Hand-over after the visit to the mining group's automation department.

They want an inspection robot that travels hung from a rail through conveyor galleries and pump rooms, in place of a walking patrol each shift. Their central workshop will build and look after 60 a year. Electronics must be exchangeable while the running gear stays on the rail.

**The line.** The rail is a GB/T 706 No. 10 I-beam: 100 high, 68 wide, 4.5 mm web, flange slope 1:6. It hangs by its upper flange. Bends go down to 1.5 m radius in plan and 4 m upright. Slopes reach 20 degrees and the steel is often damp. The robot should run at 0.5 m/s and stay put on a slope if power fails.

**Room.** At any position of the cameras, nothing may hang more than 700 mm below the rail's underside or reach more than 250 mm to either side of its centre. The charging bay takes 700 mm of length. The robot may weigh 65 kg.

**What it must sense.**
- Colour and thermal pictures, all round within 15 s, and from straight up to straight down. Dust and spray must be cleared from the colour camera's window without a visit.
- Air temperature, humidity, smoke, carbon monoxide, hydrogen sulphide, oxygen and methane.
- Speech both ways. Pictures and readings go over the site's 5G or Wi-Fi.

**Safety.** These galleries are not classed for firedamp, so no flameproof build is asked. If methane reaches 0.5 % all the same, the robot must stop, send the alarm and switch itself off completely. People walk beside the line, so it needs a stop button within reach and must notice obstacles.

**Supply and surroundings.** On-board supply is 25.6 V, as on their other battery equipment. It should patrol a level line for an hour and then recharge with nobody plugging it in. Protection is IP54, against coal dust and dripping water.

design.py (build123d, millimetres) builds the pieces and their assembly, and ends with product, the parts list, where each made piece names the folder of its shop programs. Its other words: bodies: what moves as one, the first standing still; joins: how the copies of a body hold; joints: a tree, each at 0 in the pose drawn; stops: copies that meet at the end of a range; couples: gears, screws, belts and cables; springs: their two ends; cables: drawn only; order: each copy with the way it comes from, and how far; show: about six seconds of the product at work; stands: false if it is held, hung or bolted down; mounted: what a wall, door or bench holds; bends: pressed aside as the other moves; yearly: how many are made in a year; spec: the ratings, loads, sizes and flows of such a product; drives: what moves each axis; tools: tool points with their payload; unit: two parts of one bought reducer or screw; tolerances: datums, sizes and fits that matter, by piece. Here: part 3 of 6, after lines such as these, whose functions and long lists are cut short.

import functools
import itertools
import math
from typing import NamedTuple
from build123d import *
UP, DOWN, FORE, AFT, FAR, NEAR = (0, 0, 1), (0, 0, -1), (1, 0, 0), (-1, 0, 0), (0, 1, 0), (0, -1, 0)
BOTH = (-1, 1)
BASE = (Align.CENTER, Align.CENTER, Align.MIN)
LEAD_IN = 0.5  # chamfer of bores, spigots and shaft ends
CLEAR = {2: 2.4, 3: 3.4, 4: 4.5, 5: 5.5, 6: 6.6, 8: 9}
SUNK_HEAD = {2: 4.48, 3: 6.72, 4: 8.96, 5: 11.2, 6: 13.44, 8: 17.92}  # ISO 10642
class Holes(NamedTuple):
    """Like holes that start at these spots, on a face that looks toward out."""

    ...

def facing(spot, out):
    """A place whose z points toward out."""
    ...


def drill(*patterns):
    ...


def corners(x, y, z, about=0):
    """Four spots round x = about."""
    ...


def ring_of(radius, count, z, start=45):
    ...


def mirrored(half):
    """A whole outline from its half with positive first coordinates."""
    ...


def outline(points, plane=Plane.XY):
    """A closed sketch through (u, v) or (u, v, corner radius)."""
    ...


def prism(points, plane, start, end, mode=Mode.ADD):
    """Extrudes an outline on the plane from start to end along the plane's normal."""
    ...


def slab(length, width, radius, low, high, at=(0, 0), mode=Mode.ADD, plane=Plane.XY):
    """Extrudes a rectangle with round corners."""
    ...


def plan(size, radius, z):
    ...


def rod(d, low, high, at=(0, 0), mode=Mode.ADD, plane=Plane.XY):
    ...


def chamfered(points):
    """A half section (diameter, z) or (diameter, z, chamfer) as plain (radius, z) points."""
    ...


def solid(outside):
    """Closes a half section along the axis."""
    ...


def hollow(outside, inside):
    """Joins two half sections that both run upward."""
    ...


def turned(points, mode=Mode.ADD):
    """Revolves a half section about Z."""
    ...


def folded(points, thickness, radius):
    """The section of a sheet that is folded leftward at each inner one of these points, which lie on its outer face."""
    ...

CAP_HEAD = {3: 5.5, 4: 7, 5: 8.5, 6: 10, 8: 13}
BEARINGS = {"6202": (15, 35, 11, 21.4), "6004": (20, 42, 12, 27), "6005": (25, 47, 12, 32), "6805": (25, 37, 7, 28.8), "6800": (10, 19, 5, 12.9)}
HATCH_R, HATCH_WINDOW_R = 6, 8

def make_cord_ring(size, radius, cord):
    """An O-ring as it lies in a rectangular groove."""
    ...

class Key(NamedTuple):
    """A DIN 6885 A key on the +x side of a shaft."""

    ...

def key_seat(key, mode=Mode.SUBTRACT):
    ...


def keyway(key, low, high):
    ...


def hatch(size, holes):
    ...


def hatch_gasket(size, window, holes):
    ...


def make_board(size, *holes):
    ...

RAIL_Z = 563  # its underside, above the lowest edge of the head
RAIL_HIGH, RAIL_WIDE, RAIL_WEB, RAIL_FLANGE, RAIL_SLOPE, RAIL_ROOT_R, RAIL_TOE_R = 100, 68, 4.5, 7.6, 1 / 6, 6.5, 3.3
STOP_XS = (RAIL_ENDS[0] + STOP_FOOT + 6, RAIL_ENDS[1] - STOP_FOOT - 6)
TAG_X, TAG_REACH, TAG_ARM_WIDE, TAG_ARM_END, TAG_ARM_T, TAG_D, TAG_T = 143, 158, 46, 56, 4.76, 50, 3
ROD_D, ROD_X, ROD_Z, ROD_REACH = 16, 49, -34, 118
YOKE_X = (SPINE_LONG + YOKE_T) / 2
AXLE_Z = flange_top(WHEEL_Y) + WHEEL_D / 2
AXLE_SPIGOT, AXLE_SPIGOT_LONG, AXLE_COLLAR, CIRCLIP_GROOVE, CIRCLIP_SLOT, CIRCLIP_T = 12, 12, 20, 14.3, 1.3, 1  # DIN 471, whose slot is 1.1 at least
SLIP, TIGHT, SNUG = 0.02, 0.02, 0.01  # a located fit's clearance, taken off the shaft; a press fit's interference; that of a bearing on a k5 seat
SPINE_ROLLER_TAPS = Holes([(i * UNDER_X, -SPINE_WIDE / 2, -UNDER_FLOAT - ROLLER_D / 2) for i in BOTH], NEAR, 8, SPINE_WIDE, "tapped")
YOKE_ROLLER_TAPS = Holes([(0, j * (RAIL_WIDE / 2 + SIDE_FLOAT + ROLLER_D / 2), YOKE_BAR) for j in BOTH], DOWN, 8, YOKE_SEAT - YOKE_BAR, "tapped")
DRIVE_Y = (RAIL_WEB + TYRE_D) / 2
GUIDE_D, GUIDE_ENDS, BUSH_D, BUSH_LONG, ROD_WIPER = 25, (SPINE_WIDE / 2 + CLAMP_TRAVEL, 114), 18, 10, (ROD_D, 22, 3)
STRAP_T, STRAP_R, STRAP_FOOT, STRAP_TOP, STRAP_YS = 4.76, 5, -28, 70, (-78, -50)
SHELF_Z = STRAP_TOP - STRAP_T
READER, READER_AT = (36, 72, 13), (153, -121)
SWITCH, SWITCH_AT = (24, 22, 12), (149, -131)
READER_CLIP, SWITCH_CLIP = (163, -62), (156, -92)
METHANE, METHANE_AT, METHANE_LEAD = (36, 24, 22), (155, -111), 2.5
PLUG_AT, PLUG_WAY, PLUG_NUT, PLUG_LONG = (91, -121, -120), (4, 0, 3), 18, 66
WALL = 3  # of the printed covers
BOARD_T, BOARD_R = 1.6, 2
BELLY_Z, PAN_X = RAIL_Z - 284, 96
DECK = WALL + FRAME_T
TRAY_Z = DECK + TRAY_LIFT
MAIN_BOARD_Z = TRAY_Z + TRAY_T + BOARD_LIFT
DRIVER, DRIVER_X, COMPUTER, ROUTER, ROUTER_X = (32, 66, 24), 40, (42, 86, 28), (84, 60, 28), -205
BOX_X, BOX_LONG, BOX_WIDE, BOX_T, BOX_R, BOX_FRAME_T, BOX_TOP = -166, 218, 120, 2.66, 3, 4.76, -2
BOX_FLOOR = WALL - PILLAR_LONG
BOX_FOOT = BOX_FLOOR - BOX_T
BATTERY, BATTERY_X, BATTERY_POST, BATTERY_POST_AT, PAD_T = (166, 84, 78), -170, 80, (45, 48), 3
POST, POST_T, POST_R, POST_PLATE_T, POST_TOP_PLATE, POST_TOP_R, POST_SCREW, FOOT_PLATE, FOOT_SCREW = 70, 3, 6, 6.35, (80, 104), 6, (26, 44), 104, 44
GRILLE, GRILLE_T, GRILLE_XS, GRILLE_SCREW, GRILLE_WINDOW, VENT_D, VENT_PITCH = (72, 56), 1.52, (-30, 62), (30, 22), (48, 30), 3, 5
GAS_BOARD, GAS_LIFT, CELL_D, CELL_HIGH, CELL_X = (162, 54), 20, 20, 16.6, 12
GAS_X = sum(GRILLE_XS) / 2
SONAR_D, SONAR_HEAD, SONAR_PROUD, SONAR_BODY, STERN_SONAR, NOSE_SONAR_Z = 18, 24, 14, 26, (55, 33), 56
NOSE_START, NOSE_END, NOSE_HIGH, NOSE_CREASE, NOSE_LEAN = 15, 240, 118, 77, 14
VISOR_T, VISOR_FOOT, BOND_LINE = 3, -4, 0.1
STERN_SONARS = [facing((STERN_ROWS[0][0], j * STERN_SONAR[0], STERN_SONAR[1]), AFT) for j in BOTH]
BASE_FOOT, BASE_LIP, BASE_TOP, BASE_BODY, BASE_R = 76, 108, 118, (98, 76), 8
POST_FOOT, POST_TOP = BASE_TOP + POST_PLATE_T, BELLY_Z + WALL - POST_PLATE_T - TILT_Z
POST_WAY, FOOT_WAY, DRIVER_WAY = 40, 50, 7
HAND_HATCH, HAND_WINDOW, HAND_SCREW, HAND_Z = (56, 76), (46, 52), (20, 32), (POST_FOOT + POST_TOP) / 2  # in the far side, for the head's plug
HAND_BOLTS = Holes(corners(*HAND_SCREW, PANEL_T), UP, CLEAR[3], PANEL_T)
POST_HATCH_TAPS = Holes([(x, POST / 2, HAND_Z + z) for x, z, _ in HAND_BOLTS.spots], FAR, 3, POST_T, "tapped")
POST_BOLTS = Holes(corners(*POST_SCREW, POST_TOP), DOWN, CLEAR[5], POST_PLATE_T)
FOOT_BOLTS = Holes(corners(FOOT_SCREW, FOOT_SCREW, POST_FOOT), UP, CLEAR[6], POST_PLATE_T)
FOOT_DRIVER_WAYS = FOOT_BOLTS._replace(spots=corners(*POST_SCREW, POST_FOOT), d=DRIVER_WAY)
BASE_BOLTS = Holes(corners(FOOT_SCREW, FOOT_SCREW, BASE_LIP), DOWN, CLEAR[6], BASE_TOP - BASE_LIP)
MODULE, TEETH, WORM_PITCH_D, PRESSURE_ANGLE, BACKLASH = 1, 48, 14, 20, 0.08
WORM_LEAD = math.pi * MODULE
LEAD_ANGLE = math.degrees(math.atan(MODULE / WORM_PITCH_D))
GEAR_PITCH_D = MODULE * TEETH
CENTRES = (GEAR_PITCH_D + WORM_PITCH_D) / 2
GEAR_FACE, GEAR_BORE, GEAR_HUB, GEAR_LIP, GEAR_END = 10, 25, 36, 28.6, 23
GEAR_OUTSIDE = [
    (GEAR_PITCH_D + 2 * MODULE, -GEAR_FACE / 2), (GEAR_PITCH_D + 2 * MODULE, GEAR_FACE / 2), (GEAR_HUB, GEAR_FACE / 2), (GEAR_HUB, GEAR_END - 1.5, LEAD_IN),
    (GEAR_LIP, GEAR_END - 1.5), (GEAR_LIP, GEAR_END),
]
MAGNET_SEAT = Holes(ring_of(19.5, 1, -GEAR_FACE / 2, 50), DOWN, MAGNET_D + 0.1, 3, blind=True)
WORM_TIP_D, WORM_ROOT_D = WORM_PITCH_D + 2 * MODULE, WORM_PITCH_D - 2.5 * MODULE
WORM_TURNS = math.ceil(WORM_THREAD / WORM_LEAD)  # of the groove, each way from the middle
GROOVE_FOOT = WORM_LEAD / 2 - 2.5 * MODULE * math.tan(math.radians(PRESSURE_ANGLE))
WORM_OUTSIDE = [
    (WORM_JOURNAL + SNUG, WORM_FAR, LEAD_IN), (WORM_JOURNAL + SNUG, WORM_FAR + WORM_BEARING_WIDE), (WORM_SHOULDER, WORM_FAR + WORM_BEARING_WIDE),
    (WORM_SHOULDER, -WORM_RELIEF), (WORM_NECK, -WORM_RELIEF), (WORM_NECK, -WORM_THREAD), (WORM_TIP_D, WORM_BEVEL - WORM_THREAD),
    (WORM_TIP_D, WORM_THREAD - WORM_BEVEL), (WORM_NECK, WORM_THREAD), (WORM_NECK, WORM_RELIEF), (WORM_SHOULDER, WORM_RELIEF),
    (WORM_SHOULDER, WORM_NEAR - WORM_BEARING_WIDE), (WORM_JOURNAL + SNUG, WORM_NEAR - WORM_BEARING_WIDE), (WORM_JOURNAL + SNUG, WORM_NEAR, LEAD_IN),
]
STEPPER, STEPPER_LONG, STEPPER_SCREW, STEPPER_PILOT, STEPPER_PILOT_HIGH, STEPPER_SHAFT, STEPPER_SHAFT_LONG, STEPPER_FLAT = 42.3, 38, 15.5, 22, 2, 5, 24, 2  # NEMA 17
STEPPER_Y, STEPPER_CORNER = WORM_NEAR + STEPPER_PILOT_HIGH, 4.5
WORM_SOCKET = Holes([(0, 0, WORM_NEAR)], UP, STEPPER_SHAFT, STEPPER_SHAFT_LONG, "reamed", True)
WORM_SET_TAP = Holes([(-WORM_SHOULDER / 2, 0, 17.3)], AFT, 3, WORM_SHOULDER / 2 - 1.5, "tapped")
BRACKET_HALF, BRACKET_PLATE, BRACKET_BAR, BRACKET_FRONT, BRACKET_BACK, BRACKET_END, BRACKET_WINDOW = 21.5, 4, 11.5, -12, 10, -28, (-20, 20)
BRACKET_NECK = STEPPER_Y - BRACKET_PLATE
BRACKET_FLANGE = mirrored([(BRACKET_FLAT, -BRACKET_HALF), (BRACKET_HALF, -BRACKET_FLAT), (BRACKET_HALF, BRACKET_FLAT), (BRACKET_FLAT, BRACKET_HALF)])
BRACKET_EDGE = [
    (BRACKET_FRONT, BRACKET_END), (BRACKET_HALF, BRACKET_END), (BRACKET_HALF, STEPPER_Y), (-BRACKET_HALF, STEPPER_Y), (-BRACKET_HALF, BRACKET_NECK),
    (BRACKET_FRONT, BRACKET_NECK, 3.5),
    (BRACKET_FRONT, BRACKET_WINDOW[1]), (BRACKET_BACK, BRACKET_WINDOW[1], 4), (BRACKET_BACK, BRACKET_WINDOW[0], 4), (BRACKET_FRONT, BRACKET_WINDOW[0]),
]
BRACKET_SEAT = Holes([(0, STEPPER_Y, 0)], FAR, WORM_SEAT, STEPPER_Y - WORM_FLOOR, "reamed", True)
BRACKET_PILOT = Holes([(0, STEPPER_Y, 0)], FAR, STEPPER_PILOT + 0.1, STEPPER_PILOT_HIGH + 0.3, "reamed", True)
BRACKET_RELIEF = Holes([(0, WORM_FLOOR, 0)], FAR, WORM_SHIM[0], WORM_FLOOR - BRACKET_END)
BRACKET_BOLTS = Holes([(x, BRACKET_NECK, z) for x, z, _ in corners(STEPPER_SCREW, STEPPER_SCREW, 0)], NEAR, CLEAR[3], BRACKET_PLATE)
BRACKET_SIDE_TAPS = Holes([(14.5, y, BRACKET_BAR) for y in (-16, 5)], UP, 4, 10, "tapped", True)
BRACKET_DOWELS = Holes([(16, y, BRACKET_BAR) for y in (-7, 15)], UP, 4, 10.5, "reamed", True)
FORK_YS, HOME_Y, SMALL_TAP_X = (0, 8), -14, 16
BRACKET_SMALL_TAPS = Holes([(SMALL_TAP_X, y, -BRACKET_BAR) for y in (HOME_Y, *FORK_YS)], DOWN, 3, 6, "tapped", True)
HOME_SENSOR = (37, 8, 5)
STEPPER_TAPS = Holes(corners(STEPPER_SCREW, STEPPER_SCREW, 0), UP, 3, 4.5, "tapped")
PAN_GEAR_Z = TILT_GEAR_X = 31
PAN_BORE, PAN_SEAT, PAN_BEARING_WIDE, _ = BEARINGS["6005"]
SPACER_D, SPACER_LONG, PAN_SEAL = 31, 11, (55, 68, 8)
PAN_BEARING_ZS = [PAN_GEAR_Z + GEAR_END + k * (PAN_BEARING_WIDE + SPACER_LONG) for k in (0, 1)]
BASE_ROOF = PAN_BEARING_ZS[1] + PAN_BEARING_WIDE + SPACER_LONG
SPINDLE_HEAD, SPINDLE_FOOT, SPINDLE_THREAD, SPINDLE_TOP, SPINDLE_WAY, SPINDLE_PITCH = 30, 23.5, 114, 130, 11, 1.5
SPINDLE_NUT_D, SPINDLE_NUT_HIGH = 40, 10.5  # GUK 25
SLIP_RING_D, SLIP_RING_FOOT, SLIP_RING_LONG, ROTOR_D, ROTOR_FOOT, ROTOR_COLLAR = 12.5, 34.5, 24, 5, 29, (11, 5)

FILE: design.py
FINGER_X, FINGER_WIDE, FINGER_TOP, FINGER_PLAY = 3.5, 3, 33, 0.3
SLIP_RING_TOP = SLIP_RING_FOOT + SLIP_RING_LONG
GEAR_KEY, BASE_KEY = Key(GEAR_BORE, 5, 16, PAN_GEAR_Z + 8), Key(GEAR_BORE, 5, 10, 107)
SPINDLE_OUTSIDE = [(SPINDLE_HEAD, SPINDLE_FOOT, 0.3), (SPINDLE_HEAD, PAN_GEAR_Z - GEAR_FACE / 2), (PAN_BORE, PAN_GEAR_Z - GEAR_FACE / 2), (PAN_BORE, SPINDLE_TOP, 1)]
SPINDLE_INSIDE = [(SLIP_RING_D, SPINDLE_FOOT), (SLIP_RING_D, SLIP_RING_TOP), (SPINDLE_WAY, SLIP_RING_TOP), (SPINDLE_WAY, SPINDLE_TOP)]
SPACER_OUTSIDE, SPACER_INSIDE = [(SPACER_D, 0, 0.3), (SPACER_D, SPACER_LONG, 0.3)], [(PAN_BORE + 0.1, 0, 0.3), (PAN_BORE + 0.1, SPACER_LONG, 0.3)]
BASE_BORES = [
    Holes([(0, 0, BASE_FOOT)], DOWN, PAN_SEAL[1], PAN_SEAL[2], "reamed", True, PAN_SEAL[1] + 1), Holes([(0, 0, BASE_FOOT)], DOWN, 60, BASE_ROOF - BASE_FOOT, blind=True),
    Holes([(0, 0, BASE_ROOF)], DOWN, PAN_BORE + SLIP, BASE_TOP - BASE_ROOF, "reamed"),
]
FORK_HEEL, FORK_ROOT, FORK_UNDER = FINGER_X - CENTRES, FINGER_X - CENTRES + 6, -BRACKET_BAR - GRILLE_T
FORK_PATH = [(FORK_HEEL, FINGER_TOP - PAN_GEAR_Z), (FORK_HEEL, FORK_UNDER), (SMALL_TAP_X + 5, FORK_UNDER)]
FORK_EDGE = [
    (FORK_ROOT, -FINGER_WIDE / 2), (BRACKET_FRONT, -6, 4), (SMALL_TAP_X + 5, -6, 2), (SMALL_TAP_X + 5, FORK_YS[1] + 5, 2), (BRACKET_BACK, FORK_YS[1] + 5, 2),
    (FORK_ROOT, FINGER_WIDE / 2),
]
FORK_BOLTS = Holes([(SMALL_TAP_X, y, FORK_UNDER) for y in FORK_YS], DOWN, CLEAR[3], GRILLE_T)

# centre housing
HOUSING, HOUSING_R, HOUSING_DRAFT, HOUSING_EAVE, HOUSING_TOP, HOUSING_CROWN = (128, 164), 7, 1, 48, 61, (102, 136)
HOUSING_RIM = -CENTRES - BRACKET_HALF
# The cored faces hold 1.5 a side; both drives stay 2.3 or more from them, in place and on their way in
ROOM, ROOM_EAVE, ROOM_TOP, MOUTH, MOUTH_HIGH, ROOM_R = (115, 151), 46.5, 55, (110, 145), 13, 4
PRY_D, PRY_DEEP, PRY_HIGH = 12.7, 1.5, 2.5  # a notch in each end of the rim, to lever the cover off its sealant
PRY_NOTCHES = Holes([(0, j * ((HOUSING[1] + PRY_D) / 2 - PRY_DEEP), HOUSING_RIM) for j in BOTH], DOWN, PRY_D, PRY_HIGH, blind=True)
SIDE_BOSS, SIDE_BORE, SIDE_SEAT_X, SIDE_FLANGE, SIDE_SCREW = 74, 52, 60, 68, 29.5
PAD_XS, PAD_YS, PAD_Z, PAD_STEP = (38, 53), (-24, 20), PAN_GEAR_Z + BRACKET_BAR, 2
NECK_D, NECK_TOP, NECK_SPIGOT, NECK_SCREW, NECK_RIB = 76, 74, 54, 32, 41
COVER_T = 4.76
# The cover is milled out under the tilt drive, so that it bears on the rim alone
COVER_RELIEF, COVER_RELIEF_R, COVER_RELIEF_DEEP = (42, 102), 7, 1.5
COVER_RELIEF_AT = (-TILT_GEAR_X, -(BRACKET_END + STEPPER_Y + STEPPER_LONG) / 2)
RIM_X, RIM_Y = (HOUSING[0] + MOUTH[0]) / 4, (HOUSING[1] + MOUTH[1]) / 4
COVER_SPOTS = [*((i * RIM_X, j * 48) for i in BOTH for j in BOTH), *((0, j * RIM_Y) for j in BOTH)]
DOWEL_SPOTS = [(j * 30, j * RIM_Y) for j in BOTH]
HOUSING_COVER_TAPS = Holes([(x, y, HOUSING_RIM) for x, y in COVER_SPOTS], DOWN, 4, 8.5, "tapped", True)
HOUSING_DOWELS = Holes([(x, y, HOUSING_RIM) for x, y in DOWEL_SPOTS], DOWN, 4 - TIGHT, 7, "reamed", True)
HOUSING_NECK_SEAT = Holes([(0, 0, HOUSING_TOP)], UP, NECK_SPIGOT, HOUSING_TOP - ROOM_TOP, "reamed")
HOUSING_NECK_TAPS = Holes(ring_of(NECK_SCREW, 4, HOUSING_TOP), UP, 4, HOUSING_TOP - ROOM_TOP, "tapped")
# Each worm bracket is dowelled to a pad, through holes that are reamed in one set-up with its wheel's bearing seat
DRIVE_DOWEL = (4, 28)
HOUSING_PAN_BOLTS = Holes([(CENTRES + x, y, HOUSING_TOP) for x, y, _ in BRACKET_SIDE_TAPS.spots], UP, CLEAR[4], HOUSING_TOP - PAD_Z, sink=SUNK_HEAD[4])
HOUSING_PAN_DOWELS = Holes([(CENTRES + x, y, HOUSING_TOP) for x, y, _ in BRACKET_DOWELS.spots], UP, DRIVE_DOWEL[0] - TIGHT, HOUSING_TOP - PAD_Z, "reamed")
HOUSING_TILT_BOLTS = Holes([(-HOUSING[0] / 2, -y, -CENTRES - x) for x, y, _ in BRACKET_SIDE_TAPS.spots], AFT, CLEAR[4], HOUSING[0] / 2 - PAD_Z, sink=SUNK_HEAD[4])
HOUSING_TILT_DOWELS = Holes([(-HOUSING[0] / 2, -y, -CENTRES - x) for x, y, _ in BRACKET_DOWELS.spots], AFT, DRIVE_DOWEL[0] - TIGHT, HOUSING[0] / 2 - PAD_Z, "reamed")
# A screw head on each pod meets one of two on the housing at the ends of the tilt
TILT_REACH, TILT_STOP_R = 92, 40
TILT_STOP_ANGLE = math.radians(TILT_REACH) + 2 * math.asin(CAP_HEAD[6] / 2 / TILT_STOP_R)
TILT_STOP_SPOTS = [(j * TILT_STOP_R * math.sin(TILT_STOP_ANGLE), TILT_STOP_R * math.cos(TILT_STOP_ANGLE)) for j in BOTH]
HOUSING_STOP_FACES = [Holes([(i * HOUSING[0] / 2, *spot) for spot in TILT_STOP_SPOTS], (i, 0, 0), 10.5, 1, blind=True) for i in BOTH]
HOUSING_STOP_TAPS = [Holes([(i * (HOUSING[0] / 2 - 1), *spot) for spot in TILT_STOP_SPOTS], (i, 0, 0), 6, (HOUSING[0] - ROOM[0]) / 2 - 1, "tapped") for i in BOTH]
HOUSING_SIDE_RECESSES = [Holes([(i * HOUSING[0] / 2, 0, 0)], (i, 0, 0), SIDE_FLANGE + 0.4, HOUSING[0] / 2 - SIDE_SEAT_X, blind=True) for i in BOTH]
HOUSING_SIDE_SEATS = [Holes([(i * SIDE_SEAT_X, 0, 0)], (i, 0, 0), SIDE_BORE, SIDE_SEAT_X - MOUTH[0] / 2, "reamed") for i in BOTH]
HOUSING_SIDE_TAPS = [Holes([(i * SIDE_SEAT_X, y, z) for y, z, _ in ring_of(SIDE_SCREW, 4, 0)], (i, 0, 0), 3, SIDE_SEAT_X - MOUTH[0] / 2, "tapped") for i in BOTH]
NECK_FOOT, NECK_END = PAN_BEARING_ZS[0], PAN_BEARING_ZS[1] + PAN_BEARING_WIDE
NECK_OUTSIDE = [
    (NECK_SPIGOT - SLIP, NECK_FOOT, LEAD_IN), (NECK_SPIGOT - SLIP, HOUSING_TOP), (NECK_D, HOUSING_TOP), (NECK_D, NECK_TOP, LEAD_IN), (PAN_SEAL[0], NECK_TOP),
    (PAN_SEAL[0], NECK_END, 1),
]
NECK_INSIDE = [
    (PAN_SEAT - TIGHT, NECK_FOOT, LEAD_IN), (PAN_SEAT - TIGHT, NECK_FOOT + PAN_BEARING_WIDE), (NECK_RIB, NECK_FOOT + PAN_BEARING_WIDE), (NECK_RIB, PAN_BEARING_ZS[1]),
    (PAN_SEAT - TIGHT, PAN_BEARING_ZS[1]), (PAN_SEAT - TIGHT, NECK_END, LEAD_IN),
]
NECK_BOLTS = Holes(ring_of(NECK_SCREW, 4, NECK_TOP), UP, CLEAR[4], NECK_TOP - HOUSING_TOP)
NECK_COUNTERBORES = NECK_BOLTS._replace(d=8, depth=4, blind=True)
HEAD_BOARD, HEAD_BOARD_X, HEAD_BOARD_LIFT = (56, 124), 24, 12
HEAD_BOARD_HOLES = Holes(corners(HEAD_BOARD[0] / 2 - 4, HEAD_BOARD[1] / 2 - 4, BOARD_T), UP, 3.2, BOARD_T)
HEAD_SOCKETS = {
    "slip ring": (0, -56), "tilt motor": (-23, -40), "tilt home": (-23, 14), "pan motor": (23, 42), "pan home": (23, -42), "left pod": (-9, 57), "right pod": (9, 57),
    "wiper": (10.5, 50.5),
}
COVER_FACE = HOUSING_RIM - COVER_T
COVER_BOLTS = Holes([(x, y, COVER_FACE) for x, y in COVER_SPOTS], DOWN, CLEAR[4], COVER_T, sink=SUNK_HEAD[4])
# One dowel places the cover; the other only keeps it from turning, in a slot that points at the first
COVER_DOWEL = Holes([(*DOWEL_SPOTS[0], COVER_FACE)], DOWN, 4 + SLIP, COVER_T, "reamed")
COVER_SLOT = (5, 4 + 2 * SLIP)
COVER_BOARD_BOLTS = Holes([(HEAD_BOARD_X + x, y, COVER_FACE) for x, y, _ in HEAD_BOARD_HOLES.spots], DOWN, CLEAR[3], COVER_T, sink=SUNK_HEAD[3])


def make_post_tube():
    with BuildPart() as tube:
        slab(POST, POST, POST_R, POST_FOOT, POST_TOP)
        slab(POST - 2 * POST_T, POST - 2 * POST_T, POST_R - POST_T, POST_FOOT, POST_TOP, mode=Mode.SUBTRACT)
        slab(*HAND_WINDOW, HATCH_WINDOW_R, -POST, 0, (0, HAND_Z), Mode.SUBTRACT, Plane.XZ)
        drill(POST_HATCH_TAPS)
    return tube.part


def make_post_hatch():
    return hatch(HAND_HATCH, HAND_BOLTS)


def make_post_gasket():
    return hatch_gasket(HAND_HATCH, HAND_WINDOW, HAND_BOLTS)


def make_post_top():
    with BuildPart() as plate:
        slab(*POST_TOP_PLATE, POST_TOP_R, POST_TOP, POST_TOP + POST_PLATE_T)
        drill(POST_BOLTS, POST_BOLTS._replace(spots=[(0, 0, POST_TOP)], d=POST_WAY))
    return plate.part


def make_post_foot():
    with BuildPart() as plate:
        slab(FOOT_PLATE, FOOT_PLATE, BASE_R, BASE_TOP, POST_FOOT)
        drill(FOOT_BOLTS, FOOT_BOLTS._replace(spots=[(0, 0, POST_FOOT)], d=FOOT_WAY), FOOT_DRIVER_WAYS)
    return plate.part


def make_pan_base():
    with BuildPart() as base:
        slab(*BASE_BODY, BASE_R, BASE_FOOT, BASE_LIP)
        chamfer(base.edges().group_by(Axis.Z)[0], 1.5)
        slab(FOOT_PLATE, FOOT_PLATE, BASE_R, BASE_LIP, BASE_TOP)
        drill(BASE_BOLTS, *BASE_BORES)
        keyway(BASE_KEY, BASE_ROOF, BASE_TOP)
    return base.part


def make_pan_spindle():
    with BuildPart() as spindle:
        turned(hollow(SPINDLE_OUTSIDE, SPINDLE_INSIDE))
        key_seat(GEAR_KEY)
        key_seat(BASE_KEY)
    return spindle.part


def make_pan_spacer():
    with BuildPart() as spacer:
        turned(hollow(SPACER_OUTSIDE, SPACER_INSIDE))
    return spacer.part


def make_spindle_nut():
    with BuildPart() as nut:
        turned([(PAN_BORE, 0), (SPINDLE_NUT_D, 0, LEAD_IN), (SPINDLE_NUT_D, SPINDLE_NUT_HIGH, 3), (PAN_BORE, SPINDLE_NUT_HIGH)])
        with PolarLocations(SPINDLE_NUT_D / 2, 4):
            Box(5, 5, SPINDLE_NUT_HIGH, align=BASE, mode=Mode.SUBTRACT)
    return nut.part


def make_pan_neck():
    with BuildPart() as neck:
        turned(hollow(NECK_OUTSIDE, NECK_INSIDE))
        drill(NECK_BOLTS, NECK_COUNTERBORES)
    return neck.part


def tooth_outline():
    """All the wheel's involute teeth in its middle plane, one of them on +x."""
    pitch_r, angle = GEAR_PITCH_D / 2, math.radians(PRESSURE_ANGLE)
    involute = lambda a: math.tan(a) - a
    half = lambda r: (WORM_LEAD / 2 - BACKLASH) / GEAR_PITCH_D + involute(angle) - involute(math.acos(pitch_r * math.cos(angle) / r))
    radii = [pitch_r + MODULE * k for k in (-1.25, 0, 1)]
    flanks = [[(r * math.cos(a), r * math.sin(a)) for r in radii[::-side] for a in [2 * math.pi * k / TEETH + side * half(r)]] for k in range(TEETH) for side in BOTH]
    with BuildSketch() as teeth:
        with BuildLine():
            for flank, following in zip(flanks, flanks[1:] + flanks[:1]):
                ThreePointArc(*flank)
                Line(flank[-1], following[0])
        make_face()
    return teeth.sketch.face()


def make_worm_wheel():
    twist = math.degrees(GEAR_FACE * math.tan(math.radians(LEAD_ANGLE)) / (GEAR_PITCH_D / 2))
    start = Pos(0, 0, -GEAR_FACE / 2) * Rot(0, 0, -twist / 2) * tooth_outline()
    with BuildPart() as wheel:
        add(Solid.extrude_linear_with_rotation(start, (0, 0, 0), (0, 0, GEAR_FACE), twist))
        turned(solid(GEAR_OUTSIDE[2:]))
        turned(
            solid([(GEAR_BORE + 2 * LEAD_IN, -GEAR_FACE / 2), (GEAR_BORE, LEAD_IN - GEAR_FACE / 2), (GEAR_BORE, GEAR_END - 0.3), (GEAR_BORE + 0.6, GEAR_END)]),
            Mode.SUBTRACT,
        )
        keyway(GEAR_KEY, -GEAR_FACE / 2, GEAR_END)
        drill(MAGNET_SEAT)
    return wheel.part

def make_worm():
    outer = WORM_TIP_D / 2 + 0.2
    mouth = GROOVE_FOOT / 2 + (outer - WORM_ROOT_D / 2) * math.tan(math.radians(PRESSURE_ANGLE))
    gap = outline([(WORM_ROOT_D / 2, -GROOVE_FOOT / 2), (outer, -mouth), (outer, mouth), (WORM_ROOT_D / 2, GROOVE_FOOT / 2)], Plane.XZ)
    groove = sweep(gap, Helix(WORM_LEAD, WORM_LEAD, WORM_PITCH_D / 2), is_frenet=True)
    with BuildPart() as worm:
        add(Rot(0, 0, 90) * revolve(outline(chamfered(solid(WORM_OUTSIDE)), Plane.XZ), Axis.Z, mode=Mode.PRIVATE))
        for k in range(-WORM_TURNS, WORM_TURNS):
            add(Pos(0, 0, k * WORM_LEAD) * groove, mode=Mode.SUBTRACT)
        drill(WORM_SOCKET, WORM_SET_TAP)
    return worm.part


def make_worm_bracket():
    with BuildPart() as bracket:
        prism(BRACKET_FLANGE, Plane.XZ, -STEPPER_Y, -BRACKET_NECK)
        prism(BRACKET_EDGE, Plane.XY, -BRACKET_BAR, BRACKET_BAR)
        drill(BRACKET_SEAT, BRACKET_PILOT, BRACKET_RELIEF, BRACKET_BOLTS, BRACKET_SIDE_TAPS, BRACKET_DOWELS, BRACKET_SMALL_TAPS)
    return bracket.part


def make_stepper():
    with BuildPart() as motor:
        slab(STEPPER, STEPPER, 0, -STEPPER_LONG, 0)
        chamfer(motor.edges().filter_by(Axis.Z), STEPPER_CORNER)
        rod(STEPPER_PILOT, 0, STEPPER_PILOT_HIGH)
        turned(
            solid(
                [
                    (STEPPER_SHAFT + 0.06, -STEPPER_LONG + 3), (STEPPER_SHAFT + 0.06, -STEPPER_LONG + 8), (23, -STEPPER_LONG + 8), (23, -7), (STEPPER_SHAFT + 0.06, -7),
                    (STEPPER_SHAFT + 0.06, 1), (14, 1), (14, STEPPER_PILOT_HIGH),
                ]
            ),
            Mode.SUBTRACT,
        )
        drill(STEPPER_TAPS)
    return motor.part


def make_stepper_rotor():
    with BuildPart() as rotor:
        d = STEPPER_SHAFT - SLIP
        turned(solid([(d, -STEPPER_LONG + 4), (d, -STEPPER_LONG + 9), (22, -STEPPER_LONG + 9), (22, -8), (d, -8), (d, STEPPER_SHAFT_LONG, 0.3)]))
        slab(d, d, 0, STEPPER_SHAFT_LONG - 15, STEPPER_SHAFT_LONG, (0, STEPPER_FLAT + d / 2), Mode.SUBTRACT)
    return rotor.part


def make_home_sensor():
    with BuildPart() as sensor:
        slab(*HOME_SENSOR[:2], 2, 0, HOME_SENSOR[2], (4 - HOME_SENSOR[0] / 2, 0))
        rod(CLEAR[3], 0, HOME_SENSOR[2], mode=Mode.SUBTRACT)
    return sensor.part


def make_slip_ring():
    with BuildPart() as stator:
        turned(
            [
                (ROTOR_D + 0.1, 0), (SLIP_RING_D - 0.1, 0), (SLIP_RING_D - 0.1, SLIP_RING_LONG, 0.3), (0, SLIP_RING_LONG), (0, SLIP_RING_LONG - 3),
                (ROTOR_D + 0.1, SLIP_RING_LONG - 3),
            ]
        )
    return stator.part


def make_slip_ring_rotor():
    collar_d, collar_high = ROTOR_COLLAR
    with BuildPart() as rotor:
        turned(solid([(collar_d, 0, LEAD_IN), (collar_d, collar_high), (ROTOR_D, collar_high), (ROTOR_D, SLIP_RING_TOP - ROTOR_FOOT - 3.5, LEAD_IN)]))
        slab(collar_d, FINGER_WIDE + 2 * FINGER_PLAY, 0, 0, collar_high, (FINGER_X - 2 * FINGER_PLAY + collar_d / 2, 0), Mode.SUBTRACT)
    return rotor.part


def make_rotor_fork():
    with BuildPart() as fork:
        prism(folded(FORK_PATH, GRILLE_T, GRILLE_T), Plane.XZ, -FINGER_WIDE / 2, FINGER_WIDE / 2)
        prism(FORK_EDGE, Plane.XY, FORK_UNDER, -BRACKET_BAR)
        drill(FORK_BOLTS)
    return fork.part


def housing_skin(foot=HOUSING_RIM, top=HOUSING_TOP):
    """The centre housing as a solid; the casting is longer at both ends."""
    lean = lambda z: 2 * (z - HOUSING_RIM) * math.tan(math.radians(HOUSING_DRAFT))
    size = lambda z: [side - lean(z) for side in HOUSING]
    crown = [eave + (end - eave) * (top - HOUSING_EAVE) / (HOUSING_TOP - HOUSING_EAVE) for eave, end in zip(size(HOUSING_EAVE), HOUSING_CROWN)]
    with BuildPart() as skin:
        loft([plan(size(foot), HOUSING_R, foot), plan(size(HOUSING_EAVE), HOUSING_R, HOUSING_EAVE), plan(crown, HOUSING_R + 3, top)], ruled=True)
    return skin.part


def housing_room(foot=HOUSING_RIM, pad=PAD_Z):
    """What the core leaves free inside."""
    with BuildPart() as room:
        shrink = 2 * (ROOM_TOP - ROOM_EAVE)
        levels = [
            (MOUTH, foot), (MOUTH, HOUSING_RIM + MOUTH_HIGH), (ROOM, HOUSING_RIM + MOUTH_HIGH + 4), (ROOM, ROOM_EAVE), ((ROOM[0] - shrink, ROOM[1] - shrink), ROOM_TOP),
        ]
        loft([plan(size, ROOM_R, z) for size, z in levels], ruled=True)
        for i in BOTH:
            rod(SIDE_BOSS - 4, *sorted((i * MOUTH[0] / 2, i * HOUSING[0] / 2)), mode=Mode.SUBTRACT, plane=Plane.YZ)
        for reach, radius, z in ((HOUSING[0] / 2, 0, PAD_Z + PAD_STEP), (PAD_XS[1], 3, pad)):
            prism([(PAD_XS[0], PAD_YS[0], 4), (reach, PAD_YS[0], radius), (reach, PAD_YS[1], radius), (PAD_XS[0], PAD_YS[1], 4)], Plane.XY, z, HOUSING_TOP, Mode.SUBTRACT)
        tilt_pad = [(-PAD_YS[1], foot), (-PAD_YS[0], foot), (-PAD_YS[0], -PAD_XS[0], 4), (-PAD_YS[1], -PAD_XS[0], 4)]
        prism(tilt_pad, Plane.YZ, -HOUSING[0] / 2, -pad, Mode.SUBTRACT)
    return room.part


def make_head_housing():
    with BuildPart() as housing:
        add(housing_skin())
        add(housing_room(), mode=Mode.SUBTRACT)
        drill(HOUSING_COVER_TAPS, HOUSING_DOWELS, HOUSING_NECK_SEAT, HOUSING_NECK_TAPS, HOUSING_PAN_BOLTS, HOUSING_PAN_DOWELS, PRY_NOTCHES)
        drill(*HOUSING_SIDE_RECESSES, *HOUSING_SIDE_SEATS, *HOUSING_SIDE_TAPS, *HOUSING_STOP_FACES, *HOUSING_STOP_TAPS, HOUSING_TILT_BOLTS, HOUSING_TILT_DOWELS)
    return housing.part


def cover_slot():
    with BuildSketch(Plane((*DOWEL_SPOTS[1], COVER_FACE), x_dir=Vector(DOWEL_SPOTS[1]) - DOWEL_SPOTS[0])) as slot:
        SlotOverall(*COVER_SLOT)
    return slot.sketch


def make_head_cover():
    with BuildPart() as cover:
        slab(HOUSING[0] + 1, HOUSING[1] + 1, HOUSING_R, COVER_FACE, HOUSING_RIM)
        slab(*COVER_RELIEF, COVER_RELIEF_R, HOUSING_RIM - COVER_RELIEF_DEEP, HOUSING_RIM, COVER_RELIEF_AT, Mode.SUBTRACT)
        extrude(cover_slot(), amount=COVER_T, dir=UP, mode=Mode.SUBTRACT)
        drill(COVER_BOLTS, COVER_DOWEL, COVER_BOARD_BOLTS)
    return cover.part


def make_head_board():
    return make_board(HEAD_BOARD, HEAD_BOARD_HOLES)


# ---------------------------------------------------------------- tilt shaft; z counts along it from the pan axis

TILT_BORE, TILT_SEAT, TILT_BEARING_WIDE, _ = BEARINGS["6805"]
TILT_BEARING_X = TILT_GEAR_X + GEAR_END
TILT_MIDDLE, TILT_STUB, TILT_SHOULDER, TILT_END, TILT_WAY, CABLE_EYE, CABLE_EYE_X = 28, 22, 61.5, 90.5, 12, 13, 17
TILT_FLOAT = 0.2  # end play, so that the carriers never pinch the bearings
# The lip seals run on the pods' hubs, so that the keyways lie inside them, and a circlip holds each hub on
TILT_SEAL, SIDE_FLANGE_TOP, SIDE_NOSE, SIDE_NOSE_END, SIDE_RIB = (32, 42, 4), 63, 48, 66, 34
POD_HUB_END, POD_CLIP_GROOVE, POD_CLIP_T = 87, 21, 1.2  # DIN 471
POD, POD_T, POD_R, POD_LONG, POD_X, POD_RISE = 100, 5, 10, 160, 121, 3  # the corners are those of EN 10219 tube, 8 to 12
POD_WALL = POD_X - POD / 2
POD_HUB, POD_HUB_FLANGE, POD_HUB_T, POD_HUB_SCREW = 36, 58, 5, 24
TILT_GEAR_KEY, POD_KEY = GEAR_KEY._replace(middle=TILT_GEAR_X + 8), Key(TILT_STUB, 5, 12, 77)
TILT_KEYS = [TILT_GEAR_KEY, POD_KEY, POD_KEY._replace(middle=-POD_KEY.middle)]
TILT_OUTSIDE = [
    (TILT_STUB - SLIP, -TILT_END, LEAD_IN), (TILT_STUB - SLIP, -TILT_SHOULDER), (TILT_BORE, -TILT_SHOULDER, LEAD_IN), (TILT_BORE, TILT_FLOAT - TILT_BEARING_X),
    (TILT_MIDDLE, TILT_FLOAT - TILT_BEARING_X),
    (TILT_MIDDLE, TILT_GEAR_X - GEAR_FACE / 2), (TILT_BORE, TILT_GEAR_X - GEAR_FACE / 2), (TILT_BORE, TILT_SHOULDER, LEAD_IN), (TILT_STUB - SLIP, TILT_SHOULDER),
    (TILT_STUB - SLIP, TILT_END, LEAD_IN),
]
TILT_EYE = Holes([(TILT_MIDDLE / 2, 0, -CABLE_EYE_X)], FORE, CABLE_EYE, TILT_MIDDLE / 2)
SIDE_OUTSIDE = [
    (SIDE_BORE - SLIP, TILT_BEARING_X, LEAD_IN), (SIDE_BORE - SLIP, SIDE_SEAT_X), (SIDE_FLANGE, SIDE_SEAT_X), (SIDE_FLANGE, SIDE_FLANGE_TOP),
    (SIDE_NOSE, SIDE_FLANGE_TOP), (SIDE_NOSE, SIDE_NOSE_END, LEAD_IN),
]
SIDE_INSIDE = [
    (TILT_SEAT - TIGHT, TILT_BEARING_X, LEAD_IN), (TILT_SEAT - TIGHT, TILT_BEARING_X + TILT_BEARING_WIDE), (SIDE_RIB, TILT_BEARING_X + TILT_BEARING_WIDE),
    (SIDE_RIB, SIDE_NOSE_END - TILT_SEAL[2]), (TILT_SEAL[1], SIDE_NOSE_END - TILT_SEAL[2]), (TILT_SEAL[1], SIDE_NOSE_END, 0.3),
]
SIDE_BOLTS = Holes(ring_of(SIDE_SCREW, 4, SIDE_FLANGE_TOP), UP, CLEAR[3], SIDE_FLANGE_TOP - SIDE_SEAT_X, sink=SUNK_HEAD[3])
HUB_FACE = POD_WALL + POD_T
POD_HUB_OUTSIDE = [
    (TILT_SEAL[0], TILT_SHOULDER, 1), (TILT_SEAL[0], SIDE_NOSE_END + 1), (POD_HUB - 0.1, SIDE_NOSE_END + 1, LEAD_IN), (POD_HUB - 0.1, HUB_FACE), (POD_HUB_FLANGE, HUB_FACE),
    (POD_HUB_FLANGE, HUB_FACE + POD_HUB_T, LEAD_IN), (POD_HUB, HUB_FACE + POD_HUB_T), (POD_HUB, POD_HUB_END, LEAD_IN),
]
POD_HUB_INSIDE = [(TILT_STUB, TILT_SHOULDER, LEAD_IN), (TILT_STUB, POD_HUB_END, 0.3)]
POD_CLIP_SLOTS = [sorted((way * POD_HUB_END, way * (POD_HUB_END + CIRCLIP_SLOT))) for way in BOTH]
POD_HUB_TAPS = Holes(ring_of(POD_HUB_SCREW, 4, HUB_FACE), DOWN, 4, POD_HUB_T, "tapped")
POD_HUB_SET_TAP = Holes([(0, POD_HUB / 2, POD_HUB_END - 3)], FAR, 4, (POD_HUB - TILT_STUB) / 2 + 1, "tapped")


def make_tilt_shaft():
    with BuildPart() as shaft:
        turned(hollow(TILT_OUTSIDE, [(TILT_WAY, -TILT_END), (TILT_WAY, TILT_END)]))
        for ends in POD_CLIP_SLOTS:
            turned(hollow(*([(d, z) for z in ends] for d in (TILT_BORE, POD_CLIP_GROOVE))), Mode.SUBTRACT)
        for key in TILT_KEYS:
            key_seat(key)
        drill(TILT_EYE)
    return shaft.part


def make_tilt_carrier():
    with BuildPart() as carrier:
        turned(hollow(SIDE_OUTSIDE, SIDE_INSIDE))
        drill(SIDE_BOLTS)
    return carrier.part


def make_pod_hub():
    with BuildPart() as hub:
        turned(hollow(POD_HUB_OUTSIDE, POD_HUB_INSIDE))
        keyway(POD_KEY, TILT_SHOULDER, POD_HUB_END)
        drill(POD_HUB_TAPS, POD_HUB_SET_TAP)
    return hub.part


# ---------------------------------------------------------------- pods; on a face x runs right, y up and z along the view

PLATE_GAP, PLATE_T, PLATE_SCREW_Z = 0.15, 12, -4.2
# Each end of a tube is milled out in two steps: a wide one that lets the O-ring past the screw holes, and the seat on which it seals.
# The seat has 2 of stock, and still 0.3 in the corners of the widest, thinnest and sharpest tube that the standard allows
POD_MOUTH, POD_MOUTH_DEEP, POD_SEAT, POD_SEAT_R, PLATE_RIM_T = 95.6, 7.2, 94, 6.5, 7
POD_MOUTH_R = POD_SEAT_R + (POD_MOUTH - POD_SEAT) / 2
PLATE, PLATE_R, PLATE_RIM, PLATE_RIM_R = POD_SEAT - 2 * PLATE_GAP, POD_SEAT_R - PLATE_GAP, POD_MOUTH - 2 * PLATE_GAP, POD_MOUTH_R - PLATE_GAP
CORD, GROOVE_DEEP, GROOVE_WIDE, GROOVE_Z = 2, 1.4, 2.6, -9.5
BACK_POCKET, BACK_POCKET_DEEP = 70, 8
# At any pan and tilt the hoods pass 3.8 or more under the screw heads of the box.
HOOD_T, HOOD_R, HOOD_GAP, HOOD_SIDE, HOOD_DROP, HOOD_LONG, HOOD_SCREW = 1.52, 14, 2, 61, 18, POD_LONG, 30
HOOD_TOP = POD / 2 + HOOD_GAP + HOOD_T
HOOD_PATH = [(HOOD_SIDE, HOOD_DROP), (HOOD_SIDE, HOOD_TOP), (-POD / 2 - 1, HOOD_TOP)]
HOOD_BOLTS = Holes([(-10, j * HOOD_SCREW, HOOD_TOP) for j in BOTH], UP, CLEAR[3], HOOD_T)
TUBE_HOOD_TAPS = Holes([(x, y, POD / 2) for x, y, _ in HOOD_BOLTS.spots], UP, 3, POD_T, "tapped")
TUBE_HUB_SEAT = Holes([(-POD / 2, 0, -POD_RISE)], AFT, POD_HUB, POD_T, "reamed")
TUBE_STOP_TAP = Holes([(-POD / 2, 0, TILT_STOP_R - POD_RISE)], AFT, 6, POD_T, "tapped")
TUBE_HUB_BOLTS = Holes([(-POD / 2, y, z - POD_RISE) for y, z, _ in ring_of(POD_HUB_SCREW, 4, 0)], AFT, CLEAR[4], POD_T)
TUBE_BOLTS = [
    Holes([(out[0] * POD / 2, j * (POD_LONG / 2 + PLATE_SCREW_Z), out[2] * POD / 2) for j in BOTH], out, CLEAR[3], POD_T, sink=SUNK_HEAD[3]) for out in (UP, DOWN, FORE)
]
PLATE_TAPS = [Holes([(out[0] * PLATE_RIM / 2, out[1] * PLATE_RIM / 2, PLATE_SCREW_Z)], out, 3, 6.5, "tapped", True) for out in (FAR, NEAR, FORE, AFT)]
LENS_Y, CAMERA_X = 7, 3
WINDOW_D, WINDOW_T, WINDOW_OPEN = 50, 5, 44
LAMP_AT, LAMP_D, LAMP_LONG, EYE_AT, EYE_D = (20, -33), 18, 24, (-18, -35), 13
WIPER_AT, WIPER_PARK, WIPER_SWEEP, WIPER_LONG, WIPER_WIDE, WIPER_HUB, WIPER_ZS, BLADE_SPAN = (-32, 23), 3, 95, 64, 8, 12, (1, 4.5, 8), (13, 62)
WIPER_NECK, WIPER_NECK_Y, WIPER_NOTCH = 4.4, -8, 5
WIPER_MOTOR_D, WIPER_MOTOR_LONG, WIPER_FLOOR, WIPER_BOSS, WIPER_SHAFT, WIPER_FLAT, WIPER_SCREW = 22, 54, 4, 12, 4, 1.5, 8.5
STEP_DS, STEP_DEEP, THERMAL_OPEN, GERMANIUM_D, GERMANIUM_T, PURGE_AT = (52, 46, 40), 2.5, 34, 38, 2.5, (0, -35)
ZOOM, THERMAL = (42, 48, 88), (42, 48, 76)  # camera modules
SLED_WIDE, SLED_LONG, SLED_TOP, SLED_SCREW = 32, 60, 43.5, (10, 39.5)
SLED_Y = LENS_Y + ZOOM[1] / 2
SLED_PATH = [(SLED_Y, -PLATE_T - SLED_LONG), (SLED_Y, -PLATE_T), (SLED_TOP, -PLATE_T)][::-1]
SLED_BOLTS = Holes([(i * SLED_SCREW[0], SLED_SCREW[1], -PLATE_T - GRILLE_T) for i in BOTH], DOWN, CLEAR[3], GRILLE_T)
SLED_CAMERA_BOLTS = Holes([(0, SLED_Y + GRILLE_T, -PLATE_T - z) for z in (26, 52)], FAR, CLEAR[3], GRILLE_T)
CAMERA_TAPS = Holes([(x, SLED_Y, z) for x, _, z in SLED_CAMERA_BOLTS.spots], FAR, 3, 6, "tapped")
WIPER_MOTOR_TAPS = Holes([(0, j * WIPER_SCREW, 0) for j in BOTH], UP, 2, 4.5, "tapped")
WIPER_SET_TAP = Holes([(0, WIPER_HUB / 2, WIPER_ZS[1])], FAR, 3, WIPER_HUB / 2 - 1, "tapped")
WIPER_BORE = Holes([(0, 0, WIPER_ZS[2])], UP, WIPER_SHAFT, WIPER_ZS[2] - WIPER_ZS[0], "reamed")
WIPER_NOTCHES = Holes([(i * (WIPER_NECK + WIPER_NOTCH) / 2, WIPER_NECK_Y, WIPER_ZS[2]) for i in BOTH], UP, WIPER_NOTCH, WIPER_ZS[2] - WIPER_ZS[0])
# The blade's lip is thin enough to fold over, and presses with about 1 N
WIPER_SEAL, BLADE_PRESS, BLADE_LIP, BLADE_ROOT = (WIPER_SHAFT, 8, 2), 0.3, 0.6, 3
BLADE_SECTION = mirrored([(BLADE_LIP / 2, -BLADE_PRESS), (BLADE_LIP / 2, BLADE_ROOT), (2.5, BLADE_ROOT + 0.5), (2.5, WIPER_ZS[1])])
SPLITTER, SPLITTER_PITCH = (38, 14, 8), 7.5  # on the zoom camera's back: parts one lead among wiper, lamp and light sensor
CAMERA_BACK = -PLATE_T - 1 - ZOOM[2]


def sled_taps(x):
    return Holes([(x + u, y, -PLATE_T) for u, y, _ in SLED_BOLTS.spots], DOWN, 3, 6, "tapped", True)


def face_bore(at, d, depth=PLATE_T, back=False):
    return Holes([(*at, -PLATE_T if back else 0)], DOWN if back else UP, d, depth, blind=depth < PLATE_T)


CAMERA_FACE_BORES = [
    face_bore((CAMERA_X, LENS_Y), WINDOW_D + 0.2, WINDOW_T + 0.1), face_bore((CAMERA_X, LENS_Y), WINDOW_OPEN), face_bore(LAMP_AT, LAMP_D + 0.1),
    face_bore(EYE_AT, EYE_D + 0.1), face_bore(WIPER_AT, WIPER_SEAL[1])._replace(kind="reamed"),
]
WIPER_PILOT = face_bore(WIPER_AT, WIPER_BOSS + 0.1, PLATE_T - WIPER_SEAL[2] + 0.1, True)
WIPER_POCKET = face_bore(WIPER_AT, WIPER_MOTOR_D + 0.4, PLATE_T - WIPER_FLOOR, True)
WIPER_BOLTS = Holes([(WIPER_AT[0], WIPER_AT[1] + y, 0) for _, y, _ in WIPER_MOTOR_TAPS.spots], UP, CLEAR[2], WIPER_FLOOR, sink=SUNK_HEAD[2])
THERMAL_FACE_BORES = [*(face_bore((0, LENS_Y), d, STEP_DEEP * (k + 1)) for k, d in enumerate(STEP_DS)), face_bore((0, LENS_Y), THERMAL_OPEN)]
GERMANIUM_SEAT = face_bore((0, LENS_Y), GERMANIUM_D + 0.2, GERMANIUM_T, True)
PURGE_TAP = Holes([(*PURGE_AT, 0)], UP, 4, PLATE_T, "tapped")


def make_pod_tube():
    with BuildPart() as tube:
        slab(POD, POD, POD_R, -POD_LONG / 2, POD_LONG / 2, plane=Plane.XZ)
        slab(POD - 2 * POD_T, POD - 2 * POD_T, POD_R - POD_T, -POD_LONG / 2, POD_LONG / 2, mode=Mode.SUBTRACT, plane=Plane.XZ)
        for end in (Plane.XZ, Plane.ZX):
            slab(POD_MOUTH, POD_MOUTH, POD_MOUTH_R, POD_LONG / 2 - POD_MOUTH_DEEP, POD_LONG / 2, mode=Mode.SUBTRACT, plane=end)
            slab(POD_SEAT, POD_SEAT, POD_SEAT_R, POD_LONG / 2 - PLATE_T, POD_LONG / 2, mode=Mode.SUBTRACT, plane=end)
        steps = [face for face in tube.faces().filter_by(Plane.XZ) if math.isclose(abs(face.center().Y), POD_LONG / 2 - POD_MOUTH_DEEP)]
        chamfer([edge for step in steps for edge in step.inner_wires()[0].edges()], LEAD_IN)
        drill(TUBE_HOOD_TAPS, TUBE_STOP_TAP, TUBE_HUB_SEAT, TUBE_HUB_BOLTS, *TUBE_BOLTS)
    return tube.part


def pod_plate():
    """What closes a pod's end: a stepped plate with an O-ring groove round its spigot."""
    slab(PLATE_RIM, PLATE_RIM, PLATE_RIM_R, -PLATE_RIM_T, 0)
    slab(PLATE, PLATE, PLATE_R, -PLATE_T, 0)
    slab(POD, POD, 0, GROOVE_Z - GROOVE_WIDE / 2, GROOVE_Z + GROOVE_WIDE / 2, mode=Mode.SUBTRACT)
    slab(PLATE - 2 * GROOVE_DEEP, PLATE - 2 * GROOVE_DEEP, PLATE_R - GROOVE_DEEP, -PLATE_T, 0)
    drill(*PLATE_TAPS)


def make_camera_face():
    with BuildPart() as face:
        pod_plate()
        drill(*CAMERA_FACE_BORES, WIPER_POCKET, WIPER_PILOT, WIPER_BOLTS, sled_taps(CAMERA_X))
    return face.part


def make_thermal_face():
    with BuildPart() as face:
        pod_plate()
        drill(*THERMAL_FACE_BORES, GERMANIUM_SEAT, PURGE_TAP, sled_taps(0))
    return face.part


def make_pod_back():
    with BuildPart() as back:
        pod_plate()
        slab(BACK_POCKET, BACK_POCKET, 8, -PLATE_T, BACK_POCKET_DEEP - PLATE_T, mode=Mode.SUBTRACT)
    return back.part


def make_pod_seal():
    return make_cord_ring([PLATE - 2 * GROOVE_DEEP + CORD] * 2, PLATE_R - GROOVE_DEEP + CORD / 2, CORD)


def make_hood():
    with BuildPart() as hood:
        prism(folded(HOOD_PATH, HOOD_T, HOOD_R), Plane.XZ, -HOOD_LONG / 2, HOOD_LONG / 2)
        drill(HOOD_BOLTS)
    return hood.part


def make_camera_sled():
    with BuildPart() as sled:
        prism(folded(SLED_PATH, GRILLE_T, GRILLE_T), Plane.YZ, -SLED_WIDE / 2, SLED_WIDE / 2)
        drill(SLED_BOLTS, SLED_CAMERA_BOLTS)
    return sled.part


def make_camera(size, barrel):
    front = -PLATE_T - 1
    with BuildPart() as camera:
        slab(*size[:2], 3, front - size[2], front - 14, (0, LENS_Y))
        rod(barrel, front - 14, front, (0, LENS_Y))
        rod(barrel - 8, front - 2, front, (0, LENS_Y), Mode.SUBTRACT)
        drill(CAMERA_TAPS)
    return camera.part


def make_disc(d, high):
    with BuildPart() as disc:
        turned(solid([(d, 0, 0.3), (d, high, 0.3)]))
    return disc.part


def make_face_insert(d, length):
    """A lamp or light sensor that is cemented in from behind, up to its collar."""
    with BuildPart() as insert:
        turned(solid([(d + 3, -length), (d + 3, -PLATE_T), (d, -PLATE_T), (d, -0.3, 0.3)]))
    return insert.part


def make_wiper_motor():
    with BuildPart() as motor:
        turned(solid([(WIPER_MOTOR_D, -WIPER_MOTOR_LONG, 1), (WIPER_MOTOR_D, 0), (WIPER_BOSS, 0), (WIPER_BOSS, 2)]))
        rod(WIPER_SHAFT + 0.06, -8, 2, mode=Mode.SUBTRACT)
        drill(WIPER_MOTOR_TAPS)
    return motor.part


def make_wiper_shaft():
    with BuildPart() as shaft:
        rod(WIPER_SHAFT - SLIP, -7 - WIPER_FLOOR, WIPER_ZS[2])
        slab(WIPER_SHAFT, WIPER_SHAFT, 0, 0, WIPER_ZS[2], (0, WIPER_FLAT + WIPER_SHAFT / 2), Mode.SUBTRACT)
    return shaft.part


def make_wiper_arm():
    with BuildPart() as arm:
        slab(WIPER_WIDE, WIPER_LONG, 1, *WIPER_ZS[1:], (0, -WIPER_LONG / 2))
        rod(WIPER_HUB, WIPER_ZS[0], WIPER_ZS[2])
        fillet([e for e in arm.edges().filter_by(Axis.Z) if abs(e.center().Y + math.sqrt(WIPER_HUB**2 - WIPER_WIDE**2) / 2) < 0.01], 4)
        drill(WIPER_NOTCHES)
        drill(WIPER_BORE, WIPER_SET_TAP)
    return arm.part


def make_wiper_blade():
    with BuildPart() as blade:
        prism(BLADE_SECTION, Plane.XZ, *BLADE_SPAN)
    return blade.part


# ---------------------------------------------------------------- where every piece stands


def within(frames, *places):
    return [frame * place for frame in frames for place in places]


def over(frames, *patterns, lift=0):
    """The mouths of these holes in each frame."""
    return within(frames, *(place for holes in patterns for place in holes.places(lift)))


def under(frames, *patterns, lift=0):
    """The far ends of these holes, looking the other way."""
    return within(frames, *(place * FLIP for holes in patterns for place in holes.places(-holes.depth - lift)))


def raised(frames, *heights):
    return within(frames, *(Pos(0, 0, z) for z in heights))


FLIP, ABOUT = Rot(180, 0, 0), Rot(0, 0, 180)
TROLLEY = [Pos(0, 0, RAIL_Z)]
SIDES = within(TROLLEY, Pos(), ABOUT)  # near, far
DRIVES, YOKES, CLAMPS = within(SIDES, Pos(0, -DRIVE_Y, 0)), within(SIDES, Pos(YOKE_X, 0, 0)), within(SIDES, facing((0, 0, ROD_Z), NEAR))
AXLES = within(YOKES, *(facing((0, 0, AXLE_Z), (0, j, 0)) for j in BOTH))
GUIDE_ROLLERS, UNDER_ROLLERS = under(YOKES, YOKE_ROLLER_TAPS), over(SIDES, SPINE_ROLLER_TAPS)
END_STOPS = within(TROLLEY, Pos(STOP_XS[0], 0, 0) * ABOUT, Pos(STOP_XS[1], 0, 0))
TAG_ARM = within(TROLLEY, Pos(TAG_X, 0, RAIL_HIGH))
READER_PLACE, SWITCH_PLACE = within(TROLLEY, Pos(*READER_AT, STRAP_TOP)), within(TROLLEY, Pos(-SWITCH_AT[0], SWITCH_AT[1], SHELF_Z) * FLIP)
CLIPS = within(TROLLEY, Pos(*READER_CLIP, STRAP_TOP), Pos(-SWITCH_CLIP[0], SWITCH_CLIP[1], SHELF_Z) * FLIP * ABOUT)
METHANE_PLACE = within(TROLLEY, Pos(-METHANE_AT[0], METHANE_AT[1], STRAP_TOP))
PLUG = within(TROLLEY, facing(PLUG_AT, PLUG_WAY))
GUIDES = within(SIDES, *(facing((i * ROD_X, -sum(GUIDE_ENDS) / 2, ROD_Z), NEAR) for i in BOTH))
GUIDE_MOUTHS = within(GUIDES, Pos(), FLIP)

BODY = [Pos(0, 0, BELLY_Z)]
WALLS, BOX, CRADLE = within(BODY, Pos(), ABOUT), within(BODY, Pos(BOX_X, 0, 0)), within(BODY, Pos(BATTERY_X, 0, WALL - BATTERY_POST))
TRAY_PLACE, MAIN_BOARD_PLACE, ROUTER_PLACE = raised(BODY, TRAY_Z), raised(BODY, MAIN_BOARD_Z), within(BODY, Pos(ROUTER_X, 0, DECK))

GRILLES, GAS_BOARD_PLACE = within(BOX, *(Pos(x, 0, BOX_FOOT) * FLIP for x in GRILLE_XS)), within(BOX, Pos(GAS_X, 0, BOX_FLOOR + GAS_LIFT + BOARD_T) * FLIP)
SONARS = within(BODY, *STERN_SONARS, facing((NOSE_END + VISOR_T, 0, NOSE_SONAR_Z), FORE))
